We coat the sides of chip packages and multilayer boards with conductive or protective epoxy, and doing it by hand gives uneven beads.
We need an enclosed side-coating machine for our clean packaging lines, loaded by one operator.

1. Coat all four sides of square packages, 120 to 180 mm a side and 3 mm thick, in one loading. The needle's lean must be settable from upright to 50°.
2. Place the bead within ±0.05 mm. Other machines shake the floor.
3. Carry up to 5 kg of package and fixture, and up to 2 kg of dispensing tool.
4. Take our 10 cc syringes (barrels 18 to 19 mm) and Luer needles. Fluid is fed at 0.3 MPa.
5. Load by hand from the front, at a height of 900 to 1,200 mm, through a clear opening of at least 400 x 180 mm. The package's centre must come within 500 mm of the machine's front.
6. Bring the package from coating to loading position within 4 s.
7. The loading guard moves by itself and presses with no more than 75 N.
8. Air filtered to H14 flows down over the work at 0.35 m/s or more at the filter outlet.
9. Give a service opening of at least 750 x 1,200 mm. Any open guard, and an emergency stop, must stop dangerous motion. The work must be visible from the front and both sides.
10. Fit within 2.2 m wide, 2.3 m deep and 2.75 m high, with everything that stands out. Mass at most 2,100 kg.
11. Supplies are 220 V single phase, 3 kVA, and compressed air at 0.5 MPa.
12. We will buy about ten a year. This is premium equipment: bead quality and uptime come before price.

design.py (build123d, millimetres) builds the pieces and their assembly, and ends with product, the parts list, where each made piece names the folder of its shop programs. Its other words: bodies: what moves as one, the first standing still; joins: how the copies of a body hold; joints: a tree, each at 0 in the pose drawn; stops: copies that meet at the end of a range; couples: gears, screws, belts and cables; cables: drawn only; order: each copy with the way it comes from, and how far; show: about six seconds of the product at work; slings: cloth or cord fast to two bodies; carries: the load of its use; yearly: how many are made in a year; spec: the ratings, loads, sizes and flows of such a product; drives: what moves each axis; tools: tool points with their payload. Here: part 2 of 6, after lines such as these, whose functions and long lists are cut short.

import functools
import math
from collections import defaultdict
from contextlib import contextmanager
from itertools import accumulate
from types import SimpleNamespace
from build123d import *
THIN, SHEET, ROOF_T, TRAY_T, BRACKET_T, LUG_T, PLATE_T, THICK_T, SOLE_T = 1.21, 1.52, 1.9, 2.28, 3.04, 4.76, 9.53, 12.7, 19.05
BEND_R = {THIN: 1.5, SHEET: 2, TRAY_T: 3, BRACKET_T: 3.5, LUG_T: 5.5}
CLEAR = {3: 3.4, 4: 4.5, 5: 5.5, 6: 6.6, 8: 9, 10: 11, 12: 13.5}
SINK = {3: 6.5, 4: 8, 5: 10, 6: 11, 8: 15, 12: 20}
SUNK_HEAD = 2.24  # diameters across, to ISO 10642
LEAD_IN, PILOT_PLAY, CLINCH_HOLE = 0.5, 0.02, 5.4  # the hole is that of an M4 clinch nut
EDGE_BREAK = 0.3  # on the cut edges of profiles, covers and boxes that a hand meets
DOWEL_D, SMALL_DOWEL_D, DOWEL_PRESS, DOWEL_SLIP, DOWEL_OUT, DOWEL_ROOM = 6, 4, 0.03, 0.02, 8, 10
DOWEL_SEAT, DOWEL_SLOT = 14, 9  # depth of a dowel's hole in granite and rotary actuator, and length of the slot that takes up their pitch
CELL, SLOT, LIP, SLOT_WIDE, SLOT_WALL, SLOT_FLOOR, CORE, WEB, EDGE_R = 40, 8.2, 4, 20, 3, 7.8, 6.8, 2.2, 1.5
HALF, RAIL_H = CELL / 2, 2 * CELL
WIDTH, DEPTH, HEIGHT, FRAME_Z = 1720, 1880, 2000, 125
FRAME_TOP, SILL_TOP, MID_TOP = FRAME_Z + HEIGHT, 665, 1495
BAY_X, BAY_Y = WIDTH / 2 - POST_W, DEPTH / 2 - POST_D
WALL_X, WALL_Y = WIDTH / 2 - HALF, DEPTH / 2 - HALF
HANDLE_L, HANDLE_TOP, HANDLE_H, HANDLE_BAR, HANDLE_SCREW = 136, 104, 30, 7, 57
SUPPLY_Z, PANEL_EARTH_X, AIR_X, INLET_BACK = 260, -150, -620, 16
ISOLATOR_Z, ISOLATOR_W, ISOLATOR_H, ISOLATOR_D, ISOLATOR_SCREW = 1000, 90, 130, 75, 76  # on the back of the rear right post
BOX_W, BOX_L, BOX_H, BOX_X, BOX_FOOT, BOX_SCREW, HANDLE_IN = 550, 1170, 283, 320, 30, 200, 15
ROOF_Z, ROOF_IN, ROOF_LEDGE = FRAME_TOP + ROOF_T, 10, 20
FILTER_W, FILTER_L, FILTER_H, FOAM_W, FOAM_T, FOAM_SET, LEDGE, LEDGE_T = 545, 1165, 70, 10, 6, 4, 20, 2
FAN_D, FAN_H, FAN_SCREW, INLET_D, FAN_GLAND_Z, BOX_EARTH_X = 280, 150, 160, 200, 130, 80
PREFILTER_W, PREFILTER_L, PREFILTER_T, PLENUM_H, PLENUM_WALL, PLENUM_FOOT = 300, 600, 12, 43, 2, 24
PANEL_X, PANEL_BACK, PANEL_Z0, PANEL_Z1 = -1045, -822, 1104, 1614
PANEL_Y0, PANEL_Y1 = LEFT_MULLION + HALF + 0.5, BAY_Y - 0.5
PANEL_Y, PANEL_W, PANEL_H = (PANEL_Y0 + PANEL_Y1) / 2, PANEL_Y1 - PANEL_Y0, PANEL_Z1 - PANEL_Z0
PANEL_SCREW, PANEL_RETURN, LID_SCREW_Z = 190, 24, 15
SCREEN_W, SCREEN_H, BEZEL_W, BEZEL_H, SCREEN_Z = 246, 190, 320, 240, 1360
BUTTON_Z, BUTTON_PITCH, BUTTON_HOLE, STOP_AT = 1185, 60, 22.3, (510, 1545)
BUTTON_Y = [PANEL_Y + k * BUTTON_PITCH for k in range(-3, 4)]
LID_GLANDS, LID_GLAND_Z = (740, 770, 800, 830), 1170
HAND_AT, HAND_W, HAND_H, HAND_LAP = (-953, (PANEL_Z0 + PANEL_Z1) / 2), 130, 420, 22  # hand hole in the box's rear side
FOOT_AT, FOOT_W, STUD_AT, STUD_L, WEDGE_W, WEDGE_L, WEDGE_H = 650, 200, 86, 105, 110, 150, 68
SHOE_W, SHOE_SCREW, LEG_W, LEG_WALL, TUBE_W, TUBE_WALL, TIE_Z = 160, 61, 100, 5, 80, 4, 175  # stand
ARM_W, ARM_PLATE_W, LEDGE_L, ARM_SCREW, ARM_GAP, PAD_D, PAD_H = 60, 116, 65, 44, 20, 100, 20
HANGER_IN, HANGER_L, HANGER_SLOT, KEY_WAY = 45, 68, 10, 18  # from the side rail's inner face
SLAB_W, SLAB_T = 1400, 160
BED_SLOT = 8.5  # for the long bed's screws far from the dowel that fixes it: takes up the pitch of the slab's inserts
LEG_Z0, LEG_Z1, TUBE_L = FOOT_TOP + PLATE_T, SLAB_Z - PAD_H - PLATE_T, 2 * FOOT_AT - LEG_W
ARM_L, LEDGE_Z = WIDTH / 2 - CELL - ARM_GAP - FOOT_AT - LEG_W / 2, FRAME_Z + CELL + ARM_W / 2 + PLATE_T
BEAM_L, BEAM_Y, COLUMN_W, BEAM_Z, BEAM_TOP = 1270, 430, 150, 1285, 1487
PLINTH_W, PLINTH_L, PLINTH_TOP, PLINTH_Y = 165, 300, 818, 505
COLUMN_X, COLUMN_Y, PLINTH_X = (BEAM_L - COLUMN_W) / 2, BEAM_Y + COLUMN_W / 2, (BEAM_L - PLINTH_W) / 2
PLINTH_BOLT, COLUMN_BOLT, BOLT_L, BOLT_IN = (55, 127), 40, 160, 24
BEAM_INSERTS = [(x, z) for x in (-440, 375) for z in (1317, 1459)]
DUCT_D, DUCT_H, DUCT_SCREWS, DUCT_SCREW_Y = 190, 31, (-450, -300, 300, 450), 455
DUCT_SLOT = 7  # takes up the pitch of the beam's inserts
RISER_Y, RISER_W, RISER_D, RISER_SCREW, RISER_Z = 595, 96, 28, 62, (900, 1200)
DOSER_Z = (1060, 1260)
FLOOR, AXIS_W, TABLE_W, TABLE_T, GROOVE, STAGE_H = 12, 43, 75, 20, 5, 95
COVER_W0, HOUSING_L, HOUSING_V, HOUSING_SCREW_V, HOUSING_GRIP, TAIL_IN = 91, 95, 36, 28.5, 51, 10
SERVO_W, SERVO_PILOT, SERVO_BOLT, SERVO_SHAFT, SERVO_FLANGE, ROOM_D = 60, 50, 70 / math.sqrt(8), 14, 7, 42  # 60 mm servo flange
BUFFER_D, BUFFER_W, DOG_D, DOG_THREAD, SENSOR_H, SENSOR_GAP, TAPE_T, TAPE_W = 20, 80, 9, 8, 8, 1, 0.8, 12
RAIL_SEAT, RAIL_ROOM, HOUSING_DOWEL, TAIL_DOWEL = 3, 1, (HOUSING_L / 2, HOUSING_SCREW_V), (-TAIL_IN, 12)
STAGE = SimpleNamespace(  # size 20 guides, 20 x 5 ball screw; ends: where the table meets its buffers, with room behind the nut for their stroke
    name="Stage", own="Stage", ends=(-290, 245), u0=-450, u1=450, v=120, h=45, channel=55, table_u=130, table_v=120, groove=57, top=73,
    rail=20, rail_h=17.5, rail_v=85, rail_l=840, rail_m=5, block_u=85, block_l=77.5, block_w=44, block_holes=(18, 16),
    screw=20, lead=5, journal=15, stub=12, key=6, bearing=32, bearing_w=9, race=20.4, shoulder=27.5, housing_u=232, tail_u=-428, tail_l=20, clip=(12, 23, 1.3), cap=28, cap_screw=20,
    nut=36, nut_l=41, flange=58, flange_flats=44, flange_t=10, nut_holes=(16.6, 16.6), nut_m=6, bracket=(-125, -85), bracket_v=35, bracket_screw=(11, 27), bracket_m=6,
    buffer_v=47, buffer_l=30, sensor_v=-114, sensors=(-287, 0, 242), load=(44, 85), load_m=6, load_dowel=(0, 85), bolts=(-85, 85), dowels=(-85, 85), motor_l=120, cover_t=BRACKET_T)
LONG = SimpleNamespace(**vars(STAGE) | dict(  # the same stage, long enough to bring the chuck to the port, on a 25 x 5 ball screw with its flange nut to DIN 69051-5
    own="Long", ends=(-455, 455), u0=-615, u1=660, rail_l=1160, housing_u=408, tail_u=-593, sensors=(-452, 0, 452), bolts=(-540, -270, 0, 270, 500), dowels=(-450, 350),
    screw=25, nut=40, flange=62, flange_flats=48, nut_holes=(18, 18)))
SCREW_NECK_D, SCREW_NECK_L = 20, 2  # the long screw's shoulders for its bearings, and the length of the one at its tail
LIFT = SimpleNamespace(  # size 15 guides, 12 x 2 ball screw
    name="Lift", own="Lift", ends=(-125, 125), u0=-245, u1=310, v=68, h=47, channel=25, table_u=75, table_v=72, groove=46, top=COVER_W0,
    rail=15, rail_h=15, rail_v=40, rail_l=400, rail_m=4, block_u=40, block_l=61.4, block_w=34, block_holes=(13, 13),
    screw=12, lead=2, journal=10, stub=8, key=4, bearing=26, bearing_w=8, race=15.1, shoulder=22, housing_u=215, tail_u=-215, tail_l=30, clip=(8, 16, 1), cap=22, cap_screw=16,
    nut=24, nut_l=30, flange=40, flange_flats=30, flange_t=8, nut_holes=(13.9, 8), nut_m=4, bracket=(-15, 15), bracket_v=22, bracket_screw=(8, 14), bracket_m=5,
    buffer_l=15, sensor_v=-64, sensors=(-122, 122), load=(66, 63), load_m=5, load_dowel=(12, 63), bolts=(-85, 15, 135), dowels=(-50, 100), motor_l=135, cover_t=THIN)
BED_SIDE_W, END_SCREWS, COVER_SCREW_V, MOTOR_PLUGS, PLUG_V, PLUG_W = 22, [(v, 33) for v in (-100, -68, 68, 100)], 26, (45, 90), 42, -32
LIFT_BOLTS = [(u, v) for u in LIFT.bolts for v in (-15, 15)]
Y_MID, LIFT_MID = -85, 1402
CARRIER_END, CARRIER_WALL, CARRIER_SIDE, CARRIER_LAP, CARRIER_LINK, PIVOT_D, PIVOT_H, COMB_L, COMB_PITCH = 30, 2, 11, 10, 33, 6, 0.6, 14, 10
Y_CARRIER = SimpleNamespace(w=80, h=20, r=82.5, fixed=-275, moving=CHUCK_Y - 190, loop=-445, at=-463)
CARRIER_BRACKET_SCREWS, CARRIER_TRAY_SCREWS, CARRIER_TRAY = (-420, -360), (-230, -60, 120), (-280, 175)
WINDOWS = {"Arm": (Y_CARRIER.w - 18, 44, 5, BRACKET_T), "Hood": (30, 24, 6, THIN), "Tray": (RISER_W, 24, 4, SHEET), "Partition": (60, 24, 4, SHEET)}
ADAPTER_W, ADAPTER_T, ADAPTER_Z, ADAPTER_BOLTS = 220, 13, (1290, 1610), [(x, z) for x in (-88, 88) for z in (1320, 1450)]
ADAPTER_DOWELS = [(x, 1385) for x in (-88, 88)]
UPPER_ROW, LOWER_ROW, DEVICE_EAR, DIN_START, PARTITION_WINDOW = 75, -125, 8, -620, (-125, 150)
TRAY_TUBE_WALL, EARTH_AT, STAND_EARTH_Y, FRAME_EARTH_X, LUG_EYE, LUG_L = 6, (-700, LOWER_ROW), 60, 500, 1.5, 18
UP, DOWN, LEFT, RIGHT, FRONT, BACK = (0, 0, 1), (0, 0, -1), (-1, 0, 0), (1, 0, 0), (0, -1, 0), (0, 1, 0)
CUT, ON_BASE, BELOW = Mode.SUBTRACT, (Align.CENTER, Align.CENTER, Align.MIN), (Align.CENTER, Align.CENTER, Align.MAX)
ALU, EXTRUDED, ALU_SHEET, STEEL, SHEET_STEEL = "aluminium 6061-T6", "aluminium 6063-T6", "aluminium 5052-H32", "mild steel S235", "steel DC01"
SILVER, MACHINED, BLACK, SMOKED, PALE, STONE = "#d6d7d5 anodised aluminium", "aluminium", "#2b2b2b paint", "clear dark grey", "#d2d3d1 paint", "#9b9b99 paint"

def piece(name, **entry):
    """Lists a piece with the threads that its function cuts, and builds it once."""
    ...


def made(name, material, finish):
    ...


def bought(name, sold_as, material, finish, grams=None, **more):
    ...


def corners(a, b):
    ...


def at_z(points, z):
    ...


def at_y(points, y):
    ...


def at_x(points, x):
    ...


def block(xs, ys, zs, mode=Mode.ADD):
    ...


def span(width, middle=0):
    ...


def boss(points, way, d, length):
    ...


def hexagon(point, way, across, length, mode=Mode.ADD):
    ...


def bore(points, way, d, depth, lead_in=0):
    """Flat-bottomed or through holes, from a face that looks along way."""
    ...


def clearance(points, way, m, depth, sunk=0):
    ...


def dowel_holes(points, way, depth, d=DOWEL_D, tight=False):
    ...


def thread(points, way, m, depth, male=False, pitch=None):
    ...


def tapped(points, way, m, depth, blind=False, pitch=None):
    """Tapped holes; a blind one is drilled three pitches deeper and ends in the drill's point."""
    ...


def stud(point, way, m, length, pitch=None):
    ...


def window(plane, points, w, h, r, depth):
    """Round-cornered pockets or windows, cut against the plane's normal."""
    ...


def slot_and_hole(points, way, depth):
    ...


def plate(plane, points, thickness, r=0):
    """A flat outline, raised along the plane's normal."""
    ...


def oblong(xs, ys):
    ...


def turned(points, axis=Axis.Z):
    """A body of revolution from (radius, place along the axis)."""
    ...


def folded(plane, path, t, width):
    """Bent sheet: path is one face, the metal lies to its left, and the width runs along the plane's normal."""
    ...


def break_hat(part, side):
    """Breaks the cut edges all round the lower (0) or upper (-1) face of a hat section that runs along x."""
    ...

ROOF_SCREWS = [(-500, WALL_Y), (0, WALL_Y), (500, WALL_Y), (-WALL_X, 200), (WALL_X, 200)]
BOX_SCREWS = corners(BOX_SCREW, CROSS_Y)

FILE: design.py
@made("Roof sheet", ALU_SHEET, PALE)
def make_roof_sheet():
    """Half of the roof, notched for the posts, with half of each filter's opening"""
    x, y, w, l = WIDTH / 2 - ROOF_IN, DEPTH / 2 - ROOF_IN, BOX_W / 2 - ROOF_LEDGE, BOX_L / 2 - ROOF_LEDGE
    side = [(BOX_X - w, 0), (BOX_X - w, l), (BOX_X + w, l), (BOX_X + w, 0), (x, 0), (x, BAY_Y - 0.5), (BAY_X - 0.5, BAY_Y - 0.5), (BAY_X - 0.5, y)]
    with BuildPart() as part:
        plate(Plane.XY, side + [(-a, b) for a, b in side[::-1]], ROOF_T, 2)
        chamfer(part.faces().sort_by(Axis.Z)[-1].edges(), EDGE_BREAK)
        clearance(at_z(ROOF_SCREWS + [(k * BOX_X + a, b) for k in (-1, 1) for a, b in BOX_SCREWS if b > 0], ROOF_T), UP, 6, ROOF_T)
    return part.part


BOX_HANDLES, PREFILTER_SCREWS = span(BOX_L - 2 * HANDLE_IN), corners(PREFILTER_W / 2 - 30, (PREFILTER_L + PLENUM_FOOT) / 2)


@made("Roof box", ALU_SHEET, PALE)
def make_roof_box():
    y, foot = BOX_L / 2, BOX_L / 2 + BOX_FOOT
    with BuildPart() as part:
        folded(Plane.YZ.offset(-BOX_W / 2), [(foot, SHEET), (y, SHEET), (y, BOX_H), (-y, BOX_H), (-y, SHEET), (-foot, SHEET)], SHEET, BOX_W)
        break_hat(part, -1)
        clearance(at_z(BOX_SCREWS, SHEET), UP, 6, SHEET)
        clearance([(x, b, BOX_H) for x in span(2 * HANDLE_SCREW) for b in BOX_HANDLES], UP, 4, SHEET)
        clearance(at_z(corners(FAN_SCREW, FAN_SCREW), BOX_H), UP, 6, SHEET)
        bore([(0, 0, BOX_H)], UP, INLET_D, SHEET)
        bore([(0, y, FAN_GLAND_Z)], BACK, 12.3, SHEET)
        bore([(BOX_EARTH_X, y, FAN_GLAND_Z)], BACK, 4, SHEET)  # for the earth stud
        bore(at_z(PREFILTER_SCREWS, BOX_H), UP, CLINCH_HOLE, SHEET)
    return part.part


@made("Roof box side", ALU_SHEET, PALE)
def make_roof_box_side():
    with BuildPart() as part:
        plate(Plane.XY, oblong(span(BOX_L - 2 * SHEET), (0, BOX_H - SHEET)), SHEET, BEND_R[SHEET])
    return part.part


@made("Filter ledge", EXTRUDED, PALE)
def make_filter_ledge():
    """Angle that holds the filter down on the roof"""
    with BuildPart() as part:
        plate(Plane.XY.offset(-BOX_L / 2 + 25), [(0, 0), (LEDGE, 0), (LEDGE, LEDGE_T), (LEDGE_T, LEDGE_T), (LEDGE_T, LEDGE), (0, LEDGE)], BOX_L - 50)
    return part.part


@bought("Filter", "HEPA filter H14, 545 x 1165 x 70", ALU, "#e8e8e6 paint", 6500)
def make_filter():
    with BuildPart() as part:
        Box(FILTER_W, FILTER_L, FILTER_H, align=ON_BASE)
        for z in (0, FILTER_H):
            block(span(BOX_W - 2 * ROOF_LEDGE - 5), span(BOX_L - 2 * ROOF_LEDGE - 5), span(8, z), CUT)
    return part.part


@bought("Filter seal", "self-adhesive soft EPDM foam strip 10 x 6, 15 kPa at 30%", "foam", "dark grey plastic")
def make_filter_seal():
    """The box's ledges press the filter down until this is a third thinner"""
    with BuildPart() as part:
        Box(FILTER_W - 4, FILTER_L - 4, FOAM_T, align=ON_BASE)
        Box(FILTER_W - 4 - 2 * FOAM_W, FILTER_L - 4 - 2 * FOAM_W, FOAM_T, align=ON_BASE, mode=CUT)
    return part.part


@bought("Fan", "EC centrifugal fan module 280 mm with inlet ring and brass inserts, 220 V 110 W, thermally protected", "PA6-GF30", "black plastic", 3800)
def make_fan():
    """Hangs under z = 0: inlet plate, four legs, motor plate and a backward-curved wheel"""
    legs, wheel = corners(FAN_SCREW, FAN_SCREW), FAN_H - 45
    with BuildPart() as part:
        for z in (-4, -FAN_H):
            plate(Plane.XY.offset(z), oblong(span(2 * FAN_SCREW + 30), span(2 * FAN_SCREW + 30)), 4, 12)
        boss(at_z(legs, 0), DOWN, 16, FAN_H)
        boss([(0, 0, -FAN_H)], UP, 100, 70)
        boss([(0, 0, -20), (0, 0, -20 - wheel)], DOWN, FAN_D, 3)
        bore([(0, 0, 0)], UP, INLET_D, 25)
        with BuildSketch(Plane.XY.offset(-21)):
            with PolarLocations(FAN_D / 2 - 22, 7):
                Rectangle(70, 3, rotation=65)
        extrude(amount=-wheel)
        tapped(at_z(legs, 0), UP, 6, 18)
    return part.part


@bought("Prefilter", "prefilter G4, 300 x 600 x 12, on a plenum frame 55 high", ALU, "grey paint", 900)
def make_prefilter():
    """The plenum lets the whole mat feed the fan: 0.26 m3/s pass it at 1.5 m/s"""
    top = PLENUM_H + PREFILTER_T
    with BuildPart() as part:
        plate(Plane.XY, oblong(span(PREFILTER_W), span(PREFILTER_L + 2 * PLENUM_FOOT)), PLENUM_WALL, 4)
        block(span(PREFILTER_W), span(PREFILTER_L), (0, top))
        block(span(PREFILTER_W - 2 * PLENUM_WALL), span(PREFILTER_L - 2 * PLENUM_WALL), (0, PLENUM_H), CUT)
        window(Plane.XY.offset(top), corners(PREFILTER_W / 4 - 1, PREFILTER_L / 4 - 1), PREFILTER_W / 2 - 6, PREFILTER_L / 2 - 6, 4, 3)
        clearance(at_z(PREFILTER_SCREWS, PLENUM_WALL), UP, 4, PLENUM_WALL)
    return part.part


# ---------------------------------------------------------------- control box

SCREEN_SCREWS = [(PANEL_Y + y, SCREEN_Z + z) for y, z in corners(BEZEL_W / 2 - 9, BEZEL_H / 2 - 30)]
SCREEN_CUT = (BEZEL_W - 40, BEZEL_H - 24)
HAND_HOLES = corners(HAND_W / 2 - 10, (HAND_H + HAND_LAP) / 2)
HAND_SCREWS = [(HAND_AT[0] + x, HAND_AT[1] + z) for x, z in HAND_HOLES]
LID_SCREWS = [(PANEL_Y + y, z) for y in span(2 * PANEL_SCREW + 50) for z in (PANEL_Z0 + LID_SCREW_Z, PANEL_Z1 - LID_SCREW_Z)]


@made("Control box", SHEET_STEEL, "#8e8d8b paint")
def make_control_box():
    with BuildPart() as part:
        folded(Plane.XY.offset(PANEL_Z0), [(PANEL_BACK, PANEL_Y1), (PANEL_X, PANEL_Y1), (PANEL_X, PANEL_Y0), (PANEL_BACK, PANEL_Y0)], SHEET, PANEL_H)
        chamfer(part.edges().filter_by(Axis.Y).group_by(Axis.X)[0], EDGE_BREAK)  # round the top and the bottom
        window(Plane.YZ.offset(PANEL_X + SHEET), [(PANEL_Y, SCREEN_Z)], *SCREEN_CUT, 2, SHEET)
        clearance(at_x(SCREEN_SCREWS, PANEL_X), LEFT, 4, SHEET)
        bore(at_x([(y, BUTTON_Z) for y in BUTTON_Y] + [STOP_AT], PANEL_X), LEFT, BUTTON_HOLE, SHEET)  # 22 mm pilot devices
        window(Plane.XZ.offset(SHEET - PANEL_Y1), [HAND_AT], HAND_W, HAND_H, 10, SHEET)
        bore(at_y(HAND_SCREWS, PANEL_Y1), BACK, CLINCH_HOLE, SHEET)
    return part.part


@made("Control box end", SHEET_STEEL, "#8e8d8b paint")
def make_control_box_end():
    """Top and bottom: welded into the box, screwed to a crossbar, with a return for the lid."""
    width = PANEL_W - 2 * SHEET
    with BuildPart() as part:
        folded(Plane.XZ.offset(-width / 2), [(PANEL_X + SHEET, 0), (PANEL_BACK, 0), (PANEL_BACK, PANEL_RETURN)], SHEET, width)
        fillet(part.edges().filter_by(Axis.Z).group_by(Axis.X)[0], BEND_R[SHEET])
        clearance([(-WALL_X, y, SHEET) for y in span(2 * PANEL_SCREW)], UP, 6, SHEET)
        bore([(PANEL_BACK, y - PANEL_Y, LID_SCREW_Z) for y, z in LID_SCREWS[::2]], RIGHT, CLINCH_HOLE, SHEET)
    return part.part


@made("Control box lid", SHEET_STEEL, "#8e8d8b paint")
def make_control_box_lid():
    """Closes the box from inside the enclosure"""
    with BuildPart() as part:
        plate(Plane.YZ, oblong((PANEL_Y0, PANEL_Y1), (PANEL_Z0 + 1, PANEL_Z1 - 1)), SHEET, 2)
        clearance(at_x(LID_SCREWS, SHEET), RIGHT, 4, SHEET)
        bore([(SHEET, y, LID_GLAND_Z) for y in LID_GLANDS], RIGHT, 12.3, SHEET)
    return part.part


@made("Hand hole cover", SHEET_STEEL, "#8e8d8b paint")
def make_hand_hole_cover():
    """Opens the way to the backs of the screen and the buttons from outside"""
    with BuildPart() as part:
        plate(Plane.XZ, oblong(span(HAND_W + HAND_LAP, HAND_AT[0]), span(HAND_H + 2 * HAND_LAP, HAND_AT[1])), SHEET, 5)
        chamfer(part.faces().sort_by(Axis.Y)[-1].edges(), EDGE_BREAK)
        clearance(at_y(HAND_SCREWS, 0), BACK, 4, SHEET)
    return part.part


TOUCH_PANEL, BEZEL_T, TOUCH_D, GLASS_ROOM, LEGEND_T = "touch panel, 12 inch, 24 V 15 W, with brass inserts", 8, 45, 1.5, 1


@bought("Touch panel", TOUCH_PANEL, "PC-ABS", "#979694 plastic", 1700)
def make_touch_panel():
    with BuildPart() as part:
        plate(Plane.XY, oblong(span(BEZEL_W), span(BEZEL_H)), BEZEL_T, 6)
        chamfer(part.faces().sort_by(Axis.Z)[-1].edges(), 1.5)
        plate(Plane.XY.offset(-TOUCH_D), oblong(span(SCREEN_CUT[0] - 1), span(SCREEN_CUT[1] - 1)), TOUCH_D, 3)
        block(span(SCREEN_W + 2 * GLASS_ROOM), span(SCREEN_H + 2 * GLASS_ROOM), (BEZEL_T - 3, BEZEL_T), CUT)
        tapped([(y - PANEL_Y, z - SCREEN_Z, 0) for y, z in SCREEN_SCREWS], DOWN, 4, 6)
    return part.part


@bought("Touch glass", TOUCH_PANEL, "glass", "#050505 plastic", 250)
def make_touch_glass():
    with BuildPart() as part:
        block(span(SCREEN_W), span(SCREEN_H), (BEZEL_T - 3, BEZEL_T - 0.5))
    return part.part


def pilot_device(head):
    """A 22 mm panel device: its head as (radius, height) points, and a threaded barrel with the contacts behind."""
    with BuildPart() as part:
        turned([(0, 0), *head, (0, head[-1][1])])
        stud((0, 0, 0), DOWN, 22, 18, 1.5)
        boss([(0, 0, -18)], DOWN, 19, 22)
    return part.part


@bought("Push button", "push button 22 mm, 24 V", "stainless steel 304", "chrome", 35)
def make_push_button():
    return pilot_device([(15, 0), (15, 7), (13.5, 9), (11.5, 9), (11.5, 11), (10.5, 12)])


@bought("Stop button", "emergency stop button 22 mm, 40 mm mushroom, two NC contacts, 24 V", "PA6", "#d8202a plastic", 60)
def make_stop_button():
    return pilot_device([(15, 0), (15, 8), (12, 10), (12, 18), (20, 20), (20, 31), (17, 34)])


@bought("Isolator", "enclosed lockable main switch, IP65, two poles, 250 V 25 A", "PA6", "light grey plastic", 380)
def make_isolator():
    """Stands on z = 0 with y upward. The supply's live terminals stay inside it"""
    with BuildPart() as part:
        plate(Plane.XY, oblong(span(ISOLATOR_W), span(ISOLATOR_H)), ISOLATOR_D, 6)
        plate(Plane.XY, oblong(span(24), span(2 * ISOLATOR_SCREW + 20)), 4, 4)
        boss([(0, 0, ISOLATOR_D)], UP, 60, 10)
        plate(Plane.XY.offset(ISOLATOR_D), oblong(span(44), span(12)), 30, 4)
        clearance([(0, y, 4) for y in span(2 * ISOLATOR_SCREW)], UP, 6, 4)
        bore([(HALF, 0, 0)], DOWN, 16, 20)
        tapped([(0, -ISOLATOR_H / 2, ISOLATOR_D / 2)], FRONT, 20, INLET_BACK + 4, pitch=1.5)
    return part.part


@bought("Legend plate", "legend plate for 22 mm buttons, blank", ALU_SHEET, "#c4c4c2 paint")
def make_legend_plate():
    with BuildPart() as part:
        plate(Plane.XY, oblong(span(34), (-17, 40)), LEGEND_T, 3)
        block(span(30), (22, 37), (LEGEND_T, 2.5))
        bore([(0, 0, LEGEND_T)], UP, BUTTON_HOLE, LEGEND_T)
    return part.part


@bought("Stop guard", "guard for a 22 mm emergency stop button", "PA6", "#d9b416 plastic", 40)
def make_stop_guard():
    with BuildPart() as part:
        plate(Plane.XY, oblong(span(72), span(80)), 36, 26)
        window(Plane.XY.offset(36), [(0, 0)], 66, 74, 23, 34)
        window(Plane.YZ.offset(40), [(0, 36)], 48, 56, 12, 80)
        bore([(0, 0, 2)], UP, BUTTON_HOLE, 2)
    return part.part


# ---------------------------------------------------------------- feet and stand

STUDS, SHOE_SCREWS, WEDGE_PINS, NICKEL = corners(STUD_AT, STUD_AT), corners(SHOE_SCREW, SHOE_SCREW), corners(35, 35), "nickel"


@made("Sole plate", STEEL, NICKEL)
def make_sole_plate():
    with BuildPart() as part:
        plate(Plane.XY, oblong(span(FOOT_W), span(FOOT_W)), SOLE_T, 4)
        tapped(at_z(STUDS, SOLE_T), UP, 10, SOLE_T)
    return part.part


@made("Foot plate", STEEL, NICKEL)
def make_foot_plate():
    with BuildPart() as part:
        plate(Plane.XY, oblong(span(FOOT_W), span(FOOT_W)), PLATE_T, 4)
        clearance(at_z(STUDS, PLATE_T), UP, 10, PLATE_T)
        bore(at_z(WEDGE_PINS, PLATE_T), UP, 12.4, PLATE_T)
        tapped(at_z(SHOE_SCREWS, PLATE_T), UP, 8, PLATE_T)
    return part.part


@piece("Foot stud", bought=f"ROD M10x{STUD_L}")
def make_foot_stud():
    with BuildPart() as part:
        Cylinder(5, STUD_L, align=BELOW)
    return part.part


@bought("Wedge mount", "levelling wedge mount, 110 x 150 x 68, 20 kN", "cast iron", NICKEL, 5200)
def make_wedge_mount():
    """Base, wedge and cap, with the adjusting bolt and two locking bolts at its front."""
    front = -WEDGE_L / 2 + 16
    with BuildPart() as part:
        block(span(WEDGE_W), span(WEDGE_L), (0, 15))
        plate(Plane.YZ.offset(-WEDGE_W / 2 + 5), [(front, 15), (WEDGE_L / 2 - 6, 15), (WEDGE_L / 2 - 6, 42), (front, 52)], WEDGE_W - 10)
        plate(Plane.YZ.offset(-WEDGE_W / 2), [(front + 6, 50), (WEDGE_L / 2, 40), (WEDGE_L / 2, WEDGE_H), (front + 6, WEDGE_H)], WEDGE_W)
        boss(at_z(WEDGE_PINS, WEDGE_H), UP, 12, 6)
        hexagon((0, front, 34), FRONT, 27, 16)
        boss([(x, front, 34) for x in (-33, 33)], FRONT, 22, 12)
        for x in (-33, 33):
            hexagon((x, front - 12, 34), BACK, 11, 7, CUT)
    return part.part


@made("Leg shoe", STEEL, BLACK)
def make_leg_shoe():
    with BuildPart() as part:
        plate(Plane.XY, oblong(span(SHOE_W), span(SHOE_W)), PLATE_T)
        chamfer(part.edges().filter_by(Axis.Z), 18)
        clearance(at_z(SHOE_SCREWS, PLATE_T), UP, 8, PLATE_T)
    return part.part


@made("Leg cap", STEEL, BLACK)
def make_leg_cap():
    with BuildPart() as part:
        plate(Plane.XY, oblong(span(LEG_W + 12), span(LEG_W + 12)), PLATE_T, 6)
        tapped([(0, 0, PLATE_T)], UP, 12, PLATE_T)
    return part.part


def tube(width, wall, length):
    """Square hollow section about z = 0."""
    with BuildPart() as part:
        with BuildSketch():
            RectangleRounded(width, width, 2 * wall)
            RectangleRounded(width - 2 * wall, width - 2 * wall, wall, mode=CUT)
        extrude(amount=length / 2, both=True)
    return part.part


@made("Leg", STEEL, BLACK)
def make_leg():
    return tube(LEG_W, LEG_WALL, LEG_Z1 - LEG_Z0)


@made("Stand tube", STEEL, BLACK)
def make_stand_tube():
    with BuildPart() as part:
        add(tube(TUBE_W, TUBE_WALL, TUBE_L))
        bore([(0, -TUBE_W / 2, 0)], FRONT, 6.5, TUBE_WALL)  # vent for welding
    return part.part


@made("Tray tube", STEEL, BLACK)
def make_tray_tube():
    """Takes the earth lead from the electrical tray."""
    with BuildPart() as part:
        add(tube(TUBE_W, TRAY_TUBE_WALL, TUBE_L))
        tapped([(0, TUBE_W / 2, STAND_EARTH_Y)], BACK, 6, TRAY_TUBE_WALL)
    return part.part


@made("Outrigger", STEEL, BLACK)
def make_outrigger():
    return tube(ARM_W, TUBE_WALL, ARM_L)


@made("Outrigger plate", STEEL, BLACK)
def make_outrigger_plate():
    """The ledge that a hanger lands on; x is measured in from the side rail."""
    with BuildPart() as part:
        plate(Plane.XY, oblong((ARM_GAP, ARM_GAP + LEDGE_L), span(ARM_PLATE_W)), PLATE_T, 4)
        tapped([(HANGER_IN, y, PLATE_T) for y in span(2 * ARM_SCREW)], UP, 8, PLATE_T)
    return part.part


HANGER_SCREWS = [(y, FRAME_Z + CELL + z) for y, z in corners(ARM_SCREW, HALF)]


@made("Hanger", STEEL, "zinc steel")
def make_hanger():
    """Carries the enclosure on the stand. Its slots take up 5 mm of the weldment's width on each side"""
    top = LEDGE_Z + LUG_T
    with BuildPart() as part:
        folded(Plane.XZ.offset(-ARM_PLATE_W / 2), [(HANGER_L, top), (0, top), (0, FRAME_Z + 5)], LUG_T, ARM_PLATE_W)
        window(Plane.XY.offset(top), [(HANGER_IN, y) for y in span(2 * ARM_SCREW)], CLEAR[8] + HANGER_SLOT, CLEAR[8], CLEAR[8] / 2, LUG_T)
        clearance(at_x(HANGER_SCREWS, 0), LEFT, 6, LUG_T)
    return part.part


@bought("Isolating pad", "rubber-metal isolating pad 100 x 20, 5 kN, with M12 stud and centring pin", "rubber NR", "black rubber", 480)
def make_isolating_pad():
    with BuildPart() as part:
        turned([(0, 0), (PAD_D / 2, 0), (PAD_D / 2, 3), (PAD_D / 2 - 3, PAD_H / 2), (PAD_D / 2, PAD_H - 3), (PAD_D / 2, PAD_H), (10, PAD_H), (10, PAD_H + 13), (8, PAD_H + 15), (0, PAD_H + 15)])
        stud((0, 0, 0), DOWN, 12, 12)
    return part.part


# ---------------------------------------------------------------- granite, lapped by its supplier, with stainless inserts

GRANITE = 2.8e-3  # grams in a cubic millimetre
PLINTH_BOLTS = corners(*PLINTH_BOLT)
COLUMN_BOLTS = [(x, 0) for x in span(2 * COLUMN_BOLT)]
Y_MOTOR_SLOT, Y_SENSOR_HOLE, Y_CARRIER_SLOT = (-PLUG_V, Y_MID + LONG.housing_u + HOUSING_L + sum(MOTOR_PLUGS) / 2), (140, 400), (Y_CARRIER.at, Y_CARRIER.fixed + 36)


def carrier_screws(c):
    return span(c.w - CARRIER_SIDE, c.at)


@bought("Slab", "granite surface plate 1400 x 1400 x 160, grade 0, with inserts", "granite", STONE, round(SLAB_W**2 * SLAB_T * GRANITE, -3))
def make_slab():
    top = Plane.XY.offset(SLAB_T)
    with BuildPart() as part:
        Box(SLAB_W, SLAB_W, SLAB_T, align=ON_BASE)
        chamfer(part.edges(), 3)
        bore(at_z(corners(FOOT_AT, FOOT_AT), 0), DOWN, 20.4, 20)
        tapped([(v, Y_MID + u, SLAB_T) for u in LONG.bolts for v in span(2 * LONG.load[0])], UP, 6, 18)
        dowel_holes([(0, Y_MID + u, SLAB_T) for u in LONG.dowels], UP, DOWEL_SEAT)
        tapped([(k * PLINTH_X + x, PLINTH_Y + y, SLAB_T) for k in (-1, 1) for x, y in PLINTH_BOLTS], UP, 12, BOLT_IN + 6)
        tapped([(x, Y_CARRIER.fixed - CARRIER_END / 2, SLAB_T) for x in carrier_screws(Y_CARRIER)], UP, 4, 14)
        window(top, [Y_MOTOR_SLOT], 30, 86, 12, SLAB_T)
        window(top, [Y_CARRIER_SLOT], 76, 44, 12, SLAB_T)
        window(top, [(COLUMN_X, RISER_Y)], RISER_W, 20, 10, SLAB_T)
        bore([(*Y_SENSOR_HOLE, SLAB_T)], UP, 20, SLAB_T)
    return part.part


def plinth(side):
    height, column = PLINTH_TOP - SILL_TOP, side * (COLUMN_X - PLINTH_X)
    with BuildPart() as part:
        Box(PLINTH_W, PLINTH_L, height, align=ON_BASE)
        chamfer(part.edges(), 1)
        clearance(at_z(PLINTH_BOLTS, height), UP, 12, height, height - BOLT_L + BOLT_IN)
        clearance([(column + x, COLUMN_Y - PLINTH_Y, 0) for x, y in COLUMN_BOLTS], DOWN, 12, height, height - BOLT_L + BOLT_IN)
        if side > 0:
            window(Plane.XY.offset(height), [(column, RISER_Y - PLINTH_Y)], RISER_W, 20, 10, height)
    return part.part


PLINTH_GRAMS = round(PLINTH_W * PLINTH_L * (PLINTH_TOP - SILL_TOP) * GRANITE, -3)


@bought("Left plinth", "granite riser block 165 x 300 x 153", "granite", STONE, PLINTH_GRAMS)
def make_left_plinth():
    return plinth(-1)


@bought("Right plinth", "granite riser block 165 x 300 x 153, with cable slot", "granite", STONE, PLINTH_GRAMS)
def make_right_plinth():
    return plinth(1)


RISER_SCREWS, DOSER_SCREWS = [(x, z) for x in span(2 * RISER_SCREW) for z in RISER_Z], [(0, DOSER_Z[0] - DEVICE_EAR), (0, DOSER_Z[1] + DEVICE_EAR)]

@bought("Column", "granite column 150 x 150 x 467, with inserts", "granite", STONE, round(COLUMN_W**2 * (BEAM_Z - PLINTH_TOP) * GRANITE, -3))
def make_column():
    with BuildPart() as part:
        block(span(COLUMN_W), span(COLUMN_W), (PLINTH_TOP, BEAM_Z))
        chamfer(part.edges(), 1.5)
        tapped(at_z(COLUMN_BOLTS, PLINTH_TOP), DOWN, 12, BOLT_IN + 6)
        tapped(at_z(COLUMN_BOLTS, BEAM_Z), UP, 12, BOLT_IN + 6)
        tapped(at_y(RISER_SCREWS, COLUMN_W / 2), BACK, 4, 12)
        tapped(at_x(DOSER_SCREWS, COLUMN_W / 2), RIGHT, 4, 12)
    return part.part


@bought("Beam", "granite beam 1270 x 150 x 202, with inserts", "granite", STONE, round(BEAM_L * COLUMN_W * (BEAM_TOP - BEAM_Z) * GRANITE, -3))
def make_beam():
    height = BEAM_TOP - BEAM_Z
    with BuildPart() as part:
        block(span(BEAM_L), (BEAM_Y, BEAM_Y + COLUMN_W), (BEAM_Z, BEAM_TOP))
        chamfer(part.edges(), 1.5)
        clearance([(k * COLUMN_X + x, COLUMN_Y, BEAM_TOP) for k in (-1, 1) for x, y in COLUMN_BOLTS], UP, 12, height, height - BOLT_L + BOLT_IN)
        tapped(at_y(ADAPTER_BOLTS, BEAM_Y), FRONT, 8, 22)
        dowel_holes(at_y(ADAPTER_DOWELS, BEAM_Y), FRONT, DOWEL_SEAT)
        tapped(at_y(BEAM_INSERTS, BEAM_Y), FRONT, 12, 30)
        tapped([(x, DUCT_SCREW_Y, BEAM_TOP) for x in DUCT_SCREWS], UP, 4, 12)
    return part.part


@made("Cable tray", ALU_SHEET, STONE)
def make_cable_tray():
    """Lies on the beam and overhangs the riser behind it."""
    back = BEAM_Y + DUCT_D
    with BuildPart() as part:
        folded(Plane.YZ.offset(-BEAM_L / 2), [(BEAM_Y, DUCT_H), (BEAM_Y, 0), (back, 0), (back, DUCT_H)], SHEET, BEAM_L)
        window(Plane.XY.offset(SHEET), [(x, DUCT_SCREW_Y) for x in DUCT_SCREWS], DUCT_SLOT, CLEAR[4], CLEAR[4] / 2, SHEET)
        window(Plane.XY.offset(SHEET), [(COLUMN_X, RISER_Y + 1)], *WINDOWS["Tray"])
    return part.part


@made("Cable tray end", ALU_SHEET, STONE)
def make_cable_tray_end():
    with BuildPart() as part:
        plate(Plane.XY, oblong((BEAM_Y + SHEET, BEAM_Y + DUCT_D - SHEET), (SHEET, DUCT_H)), SHEET, BEND_R[SHEET])
    return part.part


@made("Riser duct", ALU_SHEET, STONE)
def make_riser_duct():
    """Hat section behind the right column"""
    x, foot = RISER_W / 2, RISER_SCREW + 10
    with BuildPart() as part:
        folded(Plane.XY.offset(PLINTH_TOP + 2), [(-foot, 0), (-x, 0), (-x, RISER_D), (x, RISER_D), (x, 0), (foot, 0)], SHEET, BEAM_TOP - PLINTH_TOP - 4)
        clearance(at_y(RISER_SCREWS, SHEET), BACK, 4, SHEET)
    return part.part


# ---------------------------------------------------------------- screw stages: X and Y differ in length and screw, the lift is a size smaller

def on_axis(*places):
    return [(u, 0, AXIS_W) for u in places]


def round_axis(u, v, w):
    return [(u, a, AXIS_W + b) for a, b in corners(v, w)]


def rail_holes(s):
    count = (s.rail_l - 30) // 60
    return [60 * (k - count / 2) for k in range(count + 1)]


def block_screws(s):
    return [(u + a, v + b) for u, v in corners(s.block_u, s.rail_v) for a, b in corners(*s.block_holes)]


def bracket_screws(s):
    return [(sum(s.bracket) / 2 + a, b) for a, b in corners(*s.bracket_screw)]


def pair(u, v):
    return [(u, -v), (u, v)]


def shifted(points, u):
    return [(a + u, *rest) for a, *rest in points]


HOUSING_SCREWS, TAIL_SCREWS = pair(26, HOUSING_SCREW_V) + pair(69, HOUSING_SCREW_V), pair(-TAIL_IN, HOUSING_SCREW_V)
HOUSING_COVER_SCREWS, TAIL_COVER_SCREWS = pair(10, COVER_SCREW_V / 2), pair(-TAIL_IN, COVER_SCREW_V / 2)  # on the lift


def drive_screws(s):
    return shifted(HOUSING_SCREWS, s.housing_u) + shifted(TAIL_SCREWS, s.tail_u)


def drive_dowels(s):
    return shifted(pair(*HOUSING_DOWEL), s.housing_u) + shifted(pair(*TAIL_DOWEL), s.tail_u)


def bed_bolts(s):
    return [(u, v) for u in s.bolts for v in span(2 * s.load[0])]


def datum_dowels(s):
    """The table bears with these on the reference sides of the master rail's blocks."""
    return [(u, s.rail_v + (s.block_w + DOWEL_D) / 2) for u in span(2 * s.block_u)]


def rail_seats(s):
    """From and to, across the bed. The master rail is pushed against the outer wall of its seat; the other follows the table."""
    return [span(s.rail + 2 * RAIL_ROOM, -s.rail_v), (s.rail_v - s.rail / 2 - RAIL_ROOM, s.rail_v + s.rail / 2)]


def cover_screws(s):
    if s is LIFT:
        return shifted(TAIL_COVER_SCREWS, s.tail_u) + shifted(HOUSING_COVER_SCREWS, s.housing_u)
    return pair(s.u0 - PLATE_T / 2, COVER_SCREW_V) + pair(s.u1 + PLATE_T / 2, COVER_SCREW_V)


def seat_depth(s):
    """From the housing's face to where the bearing pair meets its shoulder."""
    return CAP_SPIGOT + 2 * s.bearing_w


SENSOR_SCREW = 14


def bed(s):
    top = s.h + RAIL_SEAT
    block((s.u0, s.u1), span(2 * s.v), (0, top))
    block((s.u0, s.u1), span(2 * s.channel), (FLOOR, top), CUT)
    for seat in rail_seats(s):
        block((s.u0, s.u1), seat, (s.h, top), CUT)
    tapped([(u, v, s.h) for u in rail_holes(s) for v in span(2 * s.rail_v)], UP, s.rail_m, 13, blind=True)
    tapped(at_z(drive_screws(s), FLOOR), UP, 6, FLOOR)
    dowel_holes(at_z(drive_dowels(s), FLOOR), UP, FLOOR, tight=True)
    if s is LONG:  # fixed at the thrust bearings' end, so that the aluminium can grow on the granite
        slot_and_hole([(u, 0, FLOOR) for u in s.dowels], UP, FLOOR)
    else:
        dowel_holes([(u, 0, FLOOR) for u in s.dowels], UP, FLOOR, tight=True)
    tapped([(u + SENSOR_SCREW, s.sensor_v, top) for u in s.sensors], UP, 3, 8, blind=True)


def work_bed(s):
    bed(s)
    far = [(u, v) for u, v in bed_bolts(s) if s is LONG and u <= 0]
    clearance(at_z([bolt for bolt in bed_bolts(s) if bolt not in far], FLOOR), UP, 6, FLOOR)
    if far:
        window(Plane.XY.offset(FLOOR), far, BED_SLOT, CLEAR[6], CLEAR[6] / 2, FLOOR)
    window(Plane.XY.offset(FLOOR), [(s.housing_u + HOUSING_L + sum(MOTOR_PLUGS) / 2, PLUG_V)], 80, 24, 7, FLOOR)  # the motor's plugs pass here
    for u, way in ((s.u0, LEFT), (s.u1, RIGHT)):
        tapped(at_x(END_SCREWS, u), way, 6, 14, blind=True)


@made("Long bed", ALU, MACHINED)
def make_long_bed():
    with BuildPart() as part:
        work_bed(LONG)
    return part.part


@made("Stage bed", ALU, MACHINED)
def make_stage_bed():
    s = STAGE
    with BuildPart() as part:
        work_bed(s)
        tapped([(-x, s.v, BED_SIDE_W) for x in CARRIER_BRACKET_SCREWS], BACK, 6, 12, blind=True)
        tapped([(-x, -s.v, BED_SIDE_W) for x in CARRIER_TRAY_SCREWS], FRONT, 6, 12, blind=True)
    return part.part


LIFT_POCKETS, POCKET_W, POCKET_R = ((LIFT.u0 - 16, LIFT.tail_u + 7), (LIFT.housing_u - 7, LIFT.u1 + 16)), 2 * HOUSING_V + 4, 7  # room for the tail block and the housing


@made("Lift bed", ALU, MACHINED)
def make_lift_bed():
    s = LIFT
    with BuildPart() as part:
        bed(s)
        for a, b in LIFT_POCKETS:
            window(Plane.XY.offset(s.h + RAIL_SEAT), [((a + b) / 2, 0)], b - a, POCKET_W, POCKET_R, s.h + RAIL_SEAT - FLOOR)
        tapped(at_z(LIFT_BOLTS, FLOOR), UP, 6, FLOOR)
    return part.part


def table(s):
    with BuildPart() as part:
        plate(Plane.XY.offset(TABLE_W), oblong(span(2 * s.table_u), span(2 * s.table_v)), TABLE_T, 3)
        block(span(2 * s.table_u), span(2 * s.groove), (STAGE_H - GROOVE, STAGE_H), CUT)
        clearance(at_z(block_screws(s), STAGE_H), UP, s.rail_m, TABLE_T, TABLE_T - table_grip(s))
        clearance(at_z(bracket_screws(s), STAGE_H - GROOVE), UP, s.bracket_m, TABLE_T - GROOVE, 7)
        clearance([(0, s.sensor_v, STAGE_H)], UP, 4, TABLE_T, 6)
        tapped(at_z(corners(*s.load), STAGE_H), UP, s.load_m, TABLE_T)
        dowel_holes(at_z(pair(*s.load_dowel), STAGE_H), UP, TABLE_T)
        dowel_holes(at_z(datum_dowels(s), STAGE_H), UP, TABLE_T, tight=True)
    return part.part


def table_grip(s):
    return 8 if s is LIFT else 11


def nut_bracket(s):
    """It has no dowel: its screws are tightened last, with the table at the housing, so that it settles on the screw's axis."""
    with BuildPart() as part:
        block(s.bracket, span(2 * s.bracket_v), (AXIS_W - s.nut / 2 - 8, TABLE_W))
        bore(on_axis(s.bracket[1]), RIGHT, s.nut, s.bracket[1] - s.bracket[0], LEAD_IN)
        tapped(round_axis(s.bracket[1], *s.nut_holes), RIGHT, s.nut_m, 2 * s.nut_m + 1, blind=True)
        tapped(at_z(bracket_screws(s), TABLE_W), UP, s.bracket_m, 10, blind=True)
    return part.part


def housing(s):
    """Holds the bearing pair and the motor's pilot on one axis, with a window to the coupling."""
    with BuildPart() as part:
        block((0, HOUSING_L), span(2 * HOUSING_V), (FLOOR, s.top))
        bore(on_axis(HOUSING_L), RIGHT, s.shoulder, HOUSING_L)
        bore(on_axis(HOUSING_L), RIGHT, ROOM_D, HOUSING_L - seat_depth(s) - 6)
        bore(on_axis(HOUSING_L), RIGHT, SERVO_PILOT, 4, LEAD_IN)
        bore(on_axis(0), LEFT, s.bearing, seat_depth(s), LEAD_IN)
        window(Plane.XY.offset(s.top), [(58, 0)], 58, 36, 8, s.top - AXIS_W - 10)
        tapped(round_axis(HOUSING_L, SERVO_BOLT, SERVO_BOLT), RIGHT, 5, 11, blind=True)
        tapped(round_axis(0, s.cap_screw, s.cap_screw), LEFT, 4, 12, blind=True)
        clearance(at_z(HOUSING_SCREWS, s.top), UP, 6, s.top - FLOOR, s.top - FLOOR - HOUSING_GRIP)
        dowel_holes(at_z(pair(*HOUSING_DOWEL), FLOOR), DOWN, DOWEL_ROOM)
        if s is LIFT:
            tapped(at_z(HOUSING_COVER_SCREWS, s.top), UP, 3, 8, blind=True)
            tapped([(0, 0, BUFFER_W)], LEFT, 6, 11, blind=True)
    return part.part


def tail_block(s):
    """On the lift it carries the lower buffer, and has a longer heel behind its screws."""
    with BuildPart() as part:
        block((-s.tail_l, 0), span(2 * HOUSING_V), (FLOOR, s.top))
        bore(on_axis(0), RIGHT, s.shoulder, s.tail_l)
        bore(on_axis(0), RIGHT, s.bearing, s.bearing_w + 1, LEAD_IN)
        clearance(at_z(TAIL_SCREWS, s.top), UP, 6, s.top - FLOOR, s.top - FLOOR - HOUSING_GRIP)
        dowel_holes(at_z(pair(*TAIL_DOWEL), FLOOR), DOWN, DOWEL_ROOM)
        if s is LIFT:
            tapped(at_z(TAIL_COVER_SCREWS, s.top), UP, 3, 8, blind=True)
            tapped([(0, 0, BUFFER_W)], RIGHT, 6, 11, blind=True)
    return part.part


CAP_T, CAP_SPIGOT, CAP_PLAY, CAP_GAP = 6, 2, 0.1, 0.2


def bearing_cap(s):
    """Its flange stands off the housing, so that its screws press the outer rings."""
    with BuildPart() as part:
        plate(Plane.YZ.offset(-CAP_T), oblong(span(2 * s.cap), span(2 * s.cap, AXIS_W)), CAP_T - CAP_GAP, 4)
        boss(on_axis(-CAP_GAP), RIGHT, s.bearing - CAP_PLAY, CAP_SPIGOT + CAP_GAP)
        bore(on_axis(CAP_SPIGOT), RIGHT, s.shoulder, CAP_T + CAP_SPIGOT)
        clearance(round_axis(0, s.cap_screw, s.cap_screw), RIGHT, 4, CAP_T)
    return part.part


def hard_cover(s):
    """The strip that runs through the table's groove and keeps drips off the screw. The hood passes over the work stages' screws, which are sunk."""
    ends = (s.u0, s.u1) if s is LIFT else (s.u0 - PLATE_T, s.u1 + PLATE_T)
    with BuildPart() as part:
        plate(Plane.XY.offset(COVER_W0), oblong(ends, span(2 * s.groove - 4)), s.cover_t, 2)
        bore(at_z(cover_screws(s), COVER_W0 + s.cover_t), UP, CLEAR[3], s.cover_t, 0 if s is LIFT else (3 * SUNK_HEAD - CLEAR[3]) / 2)
    return part.part


@made("Stage end plate", ALU, MACHINED)
def make_stage_end_plate():
    """Carries the cover and the two buffers that stop the table."""
    s = STAGE
    side = [(s.v, 1), (s.v, s.h + RAIL_SEAT), (s.groove + 10, s.h + RAIL_SEAT), (s.groove, COVER_W0)]
    with BuildPart() as part:
        plate(Plane.YZ.offset(-PLATE_T / 2), side + [(-v, w) for v, w in side[::-1]], PLATE_T, 4)
        clearance(at_x(END_SCREWS, PLATE_T / 2), RIGHT, 6, PLATE_T)
        tapped([(PLATE_T / 2, v, BUFFER_W) for v in span(2 * s.buffer_v)], RIGHT, 6, PLATE_T)
        tapped([(0, v, COVER_W0) for v in span(2 * COVER_SCREW_V)], UP, 3, 8, blind=True)
    return part.part


def dog_length(s):
    return TABLE_W - s.h - RAIL_SEAT - SENSOR_H - SENSOR_GAP


def dog(s):
    """Hangs under the table and passes over the limit sensors."""
    r, length = DOG_D / 2, dog_length(s)
    with BuildPart() as part:
        turned([(0, -length), (r - LEAD_IN, -length), (r, LEAD_IN - length), (r, -LEAD_IN), (r - LEAD_IN, 0), (0, 0)])
        tapped([(0, 0, 0)], UP, 4, DOG_THREAD, blind=True)
    return part.part


@made("Stage dog", "free-cutting steel 11SMnPb30", "zinc steel")
def make_stage_dog():
    return dog(STAGE)


@made("Lift dog", "free-cutting steel 11SMnPb30", "zinc steel")
def make_lift_dog():
    return dog(LIFT)


@bought("Glide tape", "self-adhesive bearing tape 12 x 0.8", "PA6", "black plastic")
def make_glide_tape():
    """Lies in the table's groove and carries the long cover, which sags"""
    with BuildPart() as part:
        Box(2 * STAGE.table_u, TAPE_W, TAPE_T, align=ON_BASE)
    return part.part


def rail_section(s, play=0.0):
    half, top = s.rail / 2 + play, s.rail_h + play
    side = [(half, 0), (half, 0.4 * s.rail_h), (half - 2, 0.5 * s.rail_h), (half - 2, 0.6 * s.rail_h), (half, 0.72 * s.rail_h), (half, top - 1), (half - 1, top)]
    return side + [(-v, w) for v, w in side[::-1]]


RAIL_GRIP = 9


def guide_rail(s):
    with BuildPart() as part:
        plate(Plane.YZ.offset(-s.rail_l / 2), rail_section(s), s.rail_l)
        holes = [(u, 0, s.rail_h) for u in rail_holes(s)]
        bore(holes, UP, CLEAR[s.rail_m], s.rail_h)
        bore(holes, UP, SINK[s.rail_m] - 0.5, s.rail_h - RAIL_GRIP)
    return part.part


def guide_block(s):
    """Ball block with its end seals and wipers."""
    height = TABLE_W - s.h
    with BuildPart() as part:
        block(span(s.block_l), span(s.block_w - 1), (4.5, height - 1))
        block(span(0.65 * s.block_l), span(s.block_w), (4.5, height))
        with BuildSketch(Plane.YZ):
            Polygon(*rail_section(s, 0.03), align=None)
        extrude(amount=s.block_l, both=True, mode=CUT)
        tapped(at_z(corners(*s.block_holes), height), UP, s.rail_m, s.rail_m + 1)
    return part.part


def ball_screw(s):
    """Ground shaft with machined ends: clip groove, tail journal (k5), ball track, bearing journal, locknut thread and coupling stub.
    A hexagon socket in its tail holds it against the locknut."""
    seat, tail, (groove, _, t) = s.housing_u + seat_depth(s), s.tail_u - s.bearing_w, s.clip
    track = [(s.screw, s.tail_u)]
    if s is LONG:  # necked at both ends, so that it bears on the inner rings only and clears the cap
        track = [(SCREW_NECK_D, s.tail_u), (s.screw, s.tail_u + SCREW_NECK_L), (SCREW_NECK_D, s.housing_u - CAP_T)]
    steps = [(s.journal - 0.1, tail - 4), (groove, tail - t - 0.05), (s.journal + 0.01, tail), *track, (s.journal, s.housing_u + CAP_SPIGOT),
             (s.stub, seat + 17), (0, s.housing_u + 60)]
    with BuildPart() as part:
        turned([(0, steps[0][1])] + [p for (d, a), (_, b) in zip(steps, steps[1:]) for p in ((d / 2, a), (d / 2, b))] + [(0, steps[-1][1])], Axis.X)
        thread([(seat + 17, 0, 0)], RIGHT, s.journal, 19, male=True, pitch=1)
        hexagon((steps[0][1], 0, 0), RIGHT, s.key, s.key + 2, CUT)
    return part.part


def ball_nut(s):
    with BuildPart() as part:
        boss([(0, 0, 0)], RIGHT, s.flange, s.flange_t)
        block((0, s.flange_t), span(s.flange + 1), span(s.flange_flats), Mode.INTERSECT)
        boss([(0, 0, 0)], LEFT, s.nut - 0.04, s.nut_l)
        bore([(s.flange_t, 0, 0)], RIGHT, s.screw + 0.1, s.nut_l + s.flange_t)
        clearance(at_x(corners(*s.nut_holes), s.flange_t), RIGHT, s.nut_m, s.flange_t)
    return part.part


def inner_ring(s):
    with BuildPart() as part:
        turned([(s.journal / 2, 0), (s.race / 2, 0), (s.race / 2, s.bearing_w), (s.journal / 2, s.bearing_w)])
    return part.part


def outer_ring(s):
    """Outer ring with the balls and shields, which stand back from its faces."""
    a, b, c, w = s.race / 2 + 0.3, s.shoulder / 2 - 0.5, s.bearing / 2, s.bearing_w
    with BuildPart() as part:
        turned([(a, 0.3), (b, 0.3), (b, 0), (c, 0), (c, w), (b, w), (b, w - 0.3), (a, w - 0.3)])
    return part.part


def e_clip(groove, outside, t):
    with BuildPart() as part:
        turned(oblong((groove / 2, outside / 2), (0, t)))
        block((0, outside), span(0.85 * groove), (0, t), CUT)
    return part.part


def locknut(s):
    with BuildPart() as part:
        boss([(0, 0, 0)], UP, s.race - 0.4, 7)
        hexagon((0, 0, 7), UP, s.journal + 7, 8)
        tapped([(0, 0, 15)], UP, s.journal, 15, pitch=1)
    return part.part


COUPLING_U, CLAMP_SCREWS = 41, [(12, 5, 8.5), (12, 5, 35)]


def coupling(s):
    """Two slit hubs with a disc pack between them."""
    with BuildPart() as part:
        turned([(s.stub / 2, 0), (17, 0), (17, 17), (13, 17), (13, 20), (17, 20), (17, 23), (13, 23), (13, 26), (17, 26), (17, 44),
                (SERVO_SHAFT / 2, 44), (SERVO_SHAFT / 2, 21), (s.stub / 2, 21)])
        for x, y, z in CLAMP_SCREWS:
            block((0, 18), span(1), span(19, z), CUT)
            clearance([(x, y + 12, z)], BACK, 4, y + 12, 12)
            tapped([(x, -0.5, z)], BACK, 4, 14)
    return part.part


PIGTAILS, BRAKE_BOSS = ((55, 130), (118, 110)), 76  # place along the lift's motor and reach to the end of the plug; the boss over the brake's lead


def pigtail(start, way, reach):
    """A motor's lead with its in-line plug, which tapers to the lead."""
    tip = Vector(start) + Vector(way) * reach
    boss([start], way, 6, reach)
    with Locations(Plane(tip, x_dir=RIGHT, z_dir=way).location):
        Box(16, 14, 20, align=BELOW)
        with Locations((0, 0, -20)):
            Cone(3.5, 6.5, 12, align=BELOW)


def servo_stator(s):
    """Flange, stator, brake and encoder, along +x from the flange's face."""
    with BuildPart() as part:
        plate(Plane.YZ, oblong(span(SERVO_W), span(SERVO_W)), SERVO_FLANGE, 3)
        with BuildSketch(Plane.YZ):
            Rectangle(SERVO_W, SERVO_W)
            with Locations(*corners(SERVO_W / 2, SERVO_W / 2)):
                RectangleRounded(22, 22, 5, mode=CUT)
        extrude(amount=s.motor_l)
        boss([(0, 0, 0)], LEFT, SERVO_PILOT - 0.04, 3)
        bore([(-3, 0, 0)], LEFT, SERVO_SHAFT + 0.1, s.motor_l - 20)
        bore([(12, 0, 0)], LEFT, 30.6, 55)
        clearance(at_x(corners(SERVO_BOLT, SERVO_BOLT), SERVO_FLANGE), RIGHT, 5, SERVO_FLANGE)
        if s is LIFT:
            for u, reach in PIGTAILS:
                block(span(18, u), (SERVO_W / 2, SERVO_W / 2 + 8), span(20))
                pigtail((u, SERVO_W / 2, 0), BACK, reach - SERVO_W / 2)
            boss([(BRAKE_BOSS, SERVO_W / 2, 0)], BACK, 16, 10)
        else:
            for u in MOTOR_PLUGS:
                block(span(18, u), (SERVO_W / 2, PLUG_V + 6), span(20))
                pigtail((u, PLUG_V, 0), DOWN, AXIS_W - PLUG_W)
    return part.part


def servo_rotor(s):
    with BuildPart() as part:
        boss([(-30, 0, 0)], RIGHT, SERVO_SHAFT, s.motor_l + 5)
        boss([(12.05, 0, 0)], RIGHT, 30, 54.9)
    return part.part


STAGE_SERVO = "AC servo motor 400 W, 220 V, 1.27 N m rated, 3.8 N m peak, 3000 rpm rated, 5000 rpm at most, 23-bit absolute encoder"
LIFT_SERVO = "AC servo motor 200 W, 220 V, 0.64 N m rated, 1.9 N m peak, 3000 rpm, absolute encoder, 24 V holding brake"
STAGE_SCREW, LIFT_SCREW = "ground ball screw 20 x 5, C3, with preloaded flange nut", "ground ball screw 12 x 2, C3, with preloaded flange nut"
LONG_SCREW = "ground ball screw 25 x 5, C3, with preloaded flange nut"
HARD = "bearing steel 100Cr6"


@made("Stage table", ALU, MACHINED)
def make_stage_table():
    return table(STAGE)


@made("Stage nut bracket", ALU, MACHINED)
def make_stage_nut_bracket():
    return nut_bracket(STAGE)


@made("Stage housing", ALU, MACHINED)
def make_stage_housing():
    return housing(STAGE)


@made("Stage tail block", ALU, MACHINED)
def make_stage_tail_block():
    return tail_block(STAGE)


@made("Stage bearing cap", ALU, MACHINED)
def make_stage_bearing_cap():
    return bearing_cap(STAGE)


@made("Stage cover", ALU_SHEET, MACHINED)
def make_stage_cover():
    return hard_cover(STAGE)


@made("Long cover", ALU_SHEET, MACHINED)
def make_long_cover():
    return hard_cover(LONG)


@made("Long nut bracket", ALU, MACHINED)
def make_long_nut_bracket():
    return nut_bracket(LONG)


@bought("Long rail", "profile guide rail, size 20, 1160 long", HARD, "steel", 2560)
def make_long_rail():
    return guide_rail(LONG)


@bought("Long screw", LONG_SCREW, HARD, "steel", 3740)
def make_long_screw():
    return ball_screw(LONG)


@bought("Long nut", LONG_SCREW, HARD, "steel", 360)
def make_long_nut():
    return ball_nut(LONG)


@bought("Stage rail", "profile guide rail, size 20, 840 long", HARD, "steel", 1860)
def make_stage_rail():
    return guide_rail(STAGE)


@bought("Stage block", "preloaded ball guide block, size 20, with wipers", HARD, "steel", 300)
def make_stage_block():
    return guide_block(STAGE)


@bought("Stage screw", STAGE_SCREW, HARD, "steel", 1660)
def make_stage_screw():
    return ball_screw(STAGE)


@bought("Stage nut", STAGE_SCREW, HARD, "steel", 330)
def make_stage_nut():
    return ball_nut(STAGE)


@bought("Stage thrust inner", "angular-contact bearing 7002, 15 x 32 x 9", HARD, "steel", 10)
def make_stage_thrust_inner():
    return inner_ring(STAGE)


@bought("Stage thrust outer", "angular-contact bearing 7002, 15 x 32 x 9", HARD, "steel", 22)
def make_stage_thrust_outer():
    return outer_ring(STAGE)


@bought("Stage locknut", "self-locking precision locknut M15x1", "steel C45", "blackened steel")
def make_stage_locknut():
    return locknut(STAGE)


@bought("Stage coupling", "clamping disc coupling 34 x 44, bores 12 and 14", ALU, MACHINED, 85)
def make_stage_coupling():
    return coupling(STAGE)


@bought("Stage stator", STAGE_SERVO, ALU, "#38383a paint", 950)
def make_stage_stator():
    return servo_stator(STAGE)


@bought("Stage rotor", STAGE_SERVO, STEEL, "steel", 350)
def make_stage_rotor():
    return servo_rotor(STAGE)


@piece("Stage tail inner", bought="BEARING 6002")
def make_stage_tail_inner():
    return inner_ring(STAGE)


@piece("Stage tail outer", bought="BEARING 6002")
def make_stage_tail_outer():
    return outer_ring(STAGE)


@piece("Stage clip", bought="DIN6799 12")
def make_stage_clip():
    return e_clip(*STAGE.clip)


@made("Lift table", ALU, MACHINED)
def make_lift_table():
    return table(LIFT)


@made("Lift nut bracket", ALU, MACHINED)
def make_lift_nut_bracket():
    return nut_bracket(LIFT)


@made("Lift housing", ALU, MACHINED)
def make_lift_housing():
    return housing(LIFT)


@made("Lift tail block", ALU, MACHINED)
def make_lift_tail_block():
    return tail_block(LIFT)


@made("Lift bearing cap", ALU, MACHINED)
def make_lift_bearing_cap():
    return bearing_cap(LIFT)


@made("Lift cover", ALU_SHEET, MACHINED)
def make_lift_cover():
    return hard_cover(LIFT)


@bought("Lift rail", "profile guide rail, size 15, 400 long", HARD, "steel", 580)
def make_lift_rail():
    return guide_rail(LIFT)


@bought("Lift block", "preloaded ball guide block, size 15, with wipers", HARD, "steel", 180)
def make_lift_block():
    return guide_block(LIFT)


@bought("Lift screw", LIFT_SCREW, HARD, "steel", 400)
def make_lift_screw():
    return ball_screw(LIFT)


@bought("Lift nut", LIFT_SCREW, HARD, "steel", 110)
def make_lift_nut():
    return ball_nut(LIFT)


@bought("Lift thrust inner", "angular-contact bearing 7000, 10 x 26 x 8", HARD, "steel", 6)
def make_lift_thrust_inner():
    return inner_ring(LIFT)


@bought("Lift thrust outer", "angular-contact bearing 7000, 10 x 26 x 8", HARD, "steel", 14)
def make_lift_thrust_outer():
    return outer_ring(LIFT)


@bought("Lift locknut", "self-locking precision locknut M10x1", "steel C45", "blackened steel")
def make_lift_locknut():
    return locknut(LIFT)


@bought("Lift coupling", "clamping disc coupling 34 x 44, bores 8 and 14", ALU, MACHINED, 90)
def make_lift_coupling():
    return coupling(LIFT)


@bought("Lift stator", LIFT_SERVO, ALU, "#38383a paint", 1050)
def make_lift_stator():
    return servo_stator(LIFT)


@bought("Lift rotor", LIFT_SERVO, STEEL, "steel", 300)
def make_lift_rotor():
    return servo_rotor(LIFT)


@piece("Lift tail inner", bought="BEARING 6000")
def make_lift_tail_inner():
    return inner_ring(LIFT)


@piece("Lift tail outer", bought="BEARING 6000")
def make_lift_tail_outer():
    return outer_ring(LIFT)


@piece("Lift clip", bought="DIN6799 8")
def make_lift_clip():
    return e_clip(*LIFT.clip)


def buffer(s):
    with BuildPart() as part:
        Cylinder(BUFFER_D / 2, s.buffer_l, align=ON_BASE)
        fillet(part.edges().sort_by(Axis.Z)[-1], 1.5)
        stud((0, 0, 0), DOWN, 6, 9)
    return part.part


@bought("Buffer", "urethane buffer 20 x 30, 90 Shore A, with M6 stud", "TPU", "black rubber", 18)
def make_buffer():
    """Two stop a stage from full speed, within the room behind its nut."""
    return buffer(STAGE)
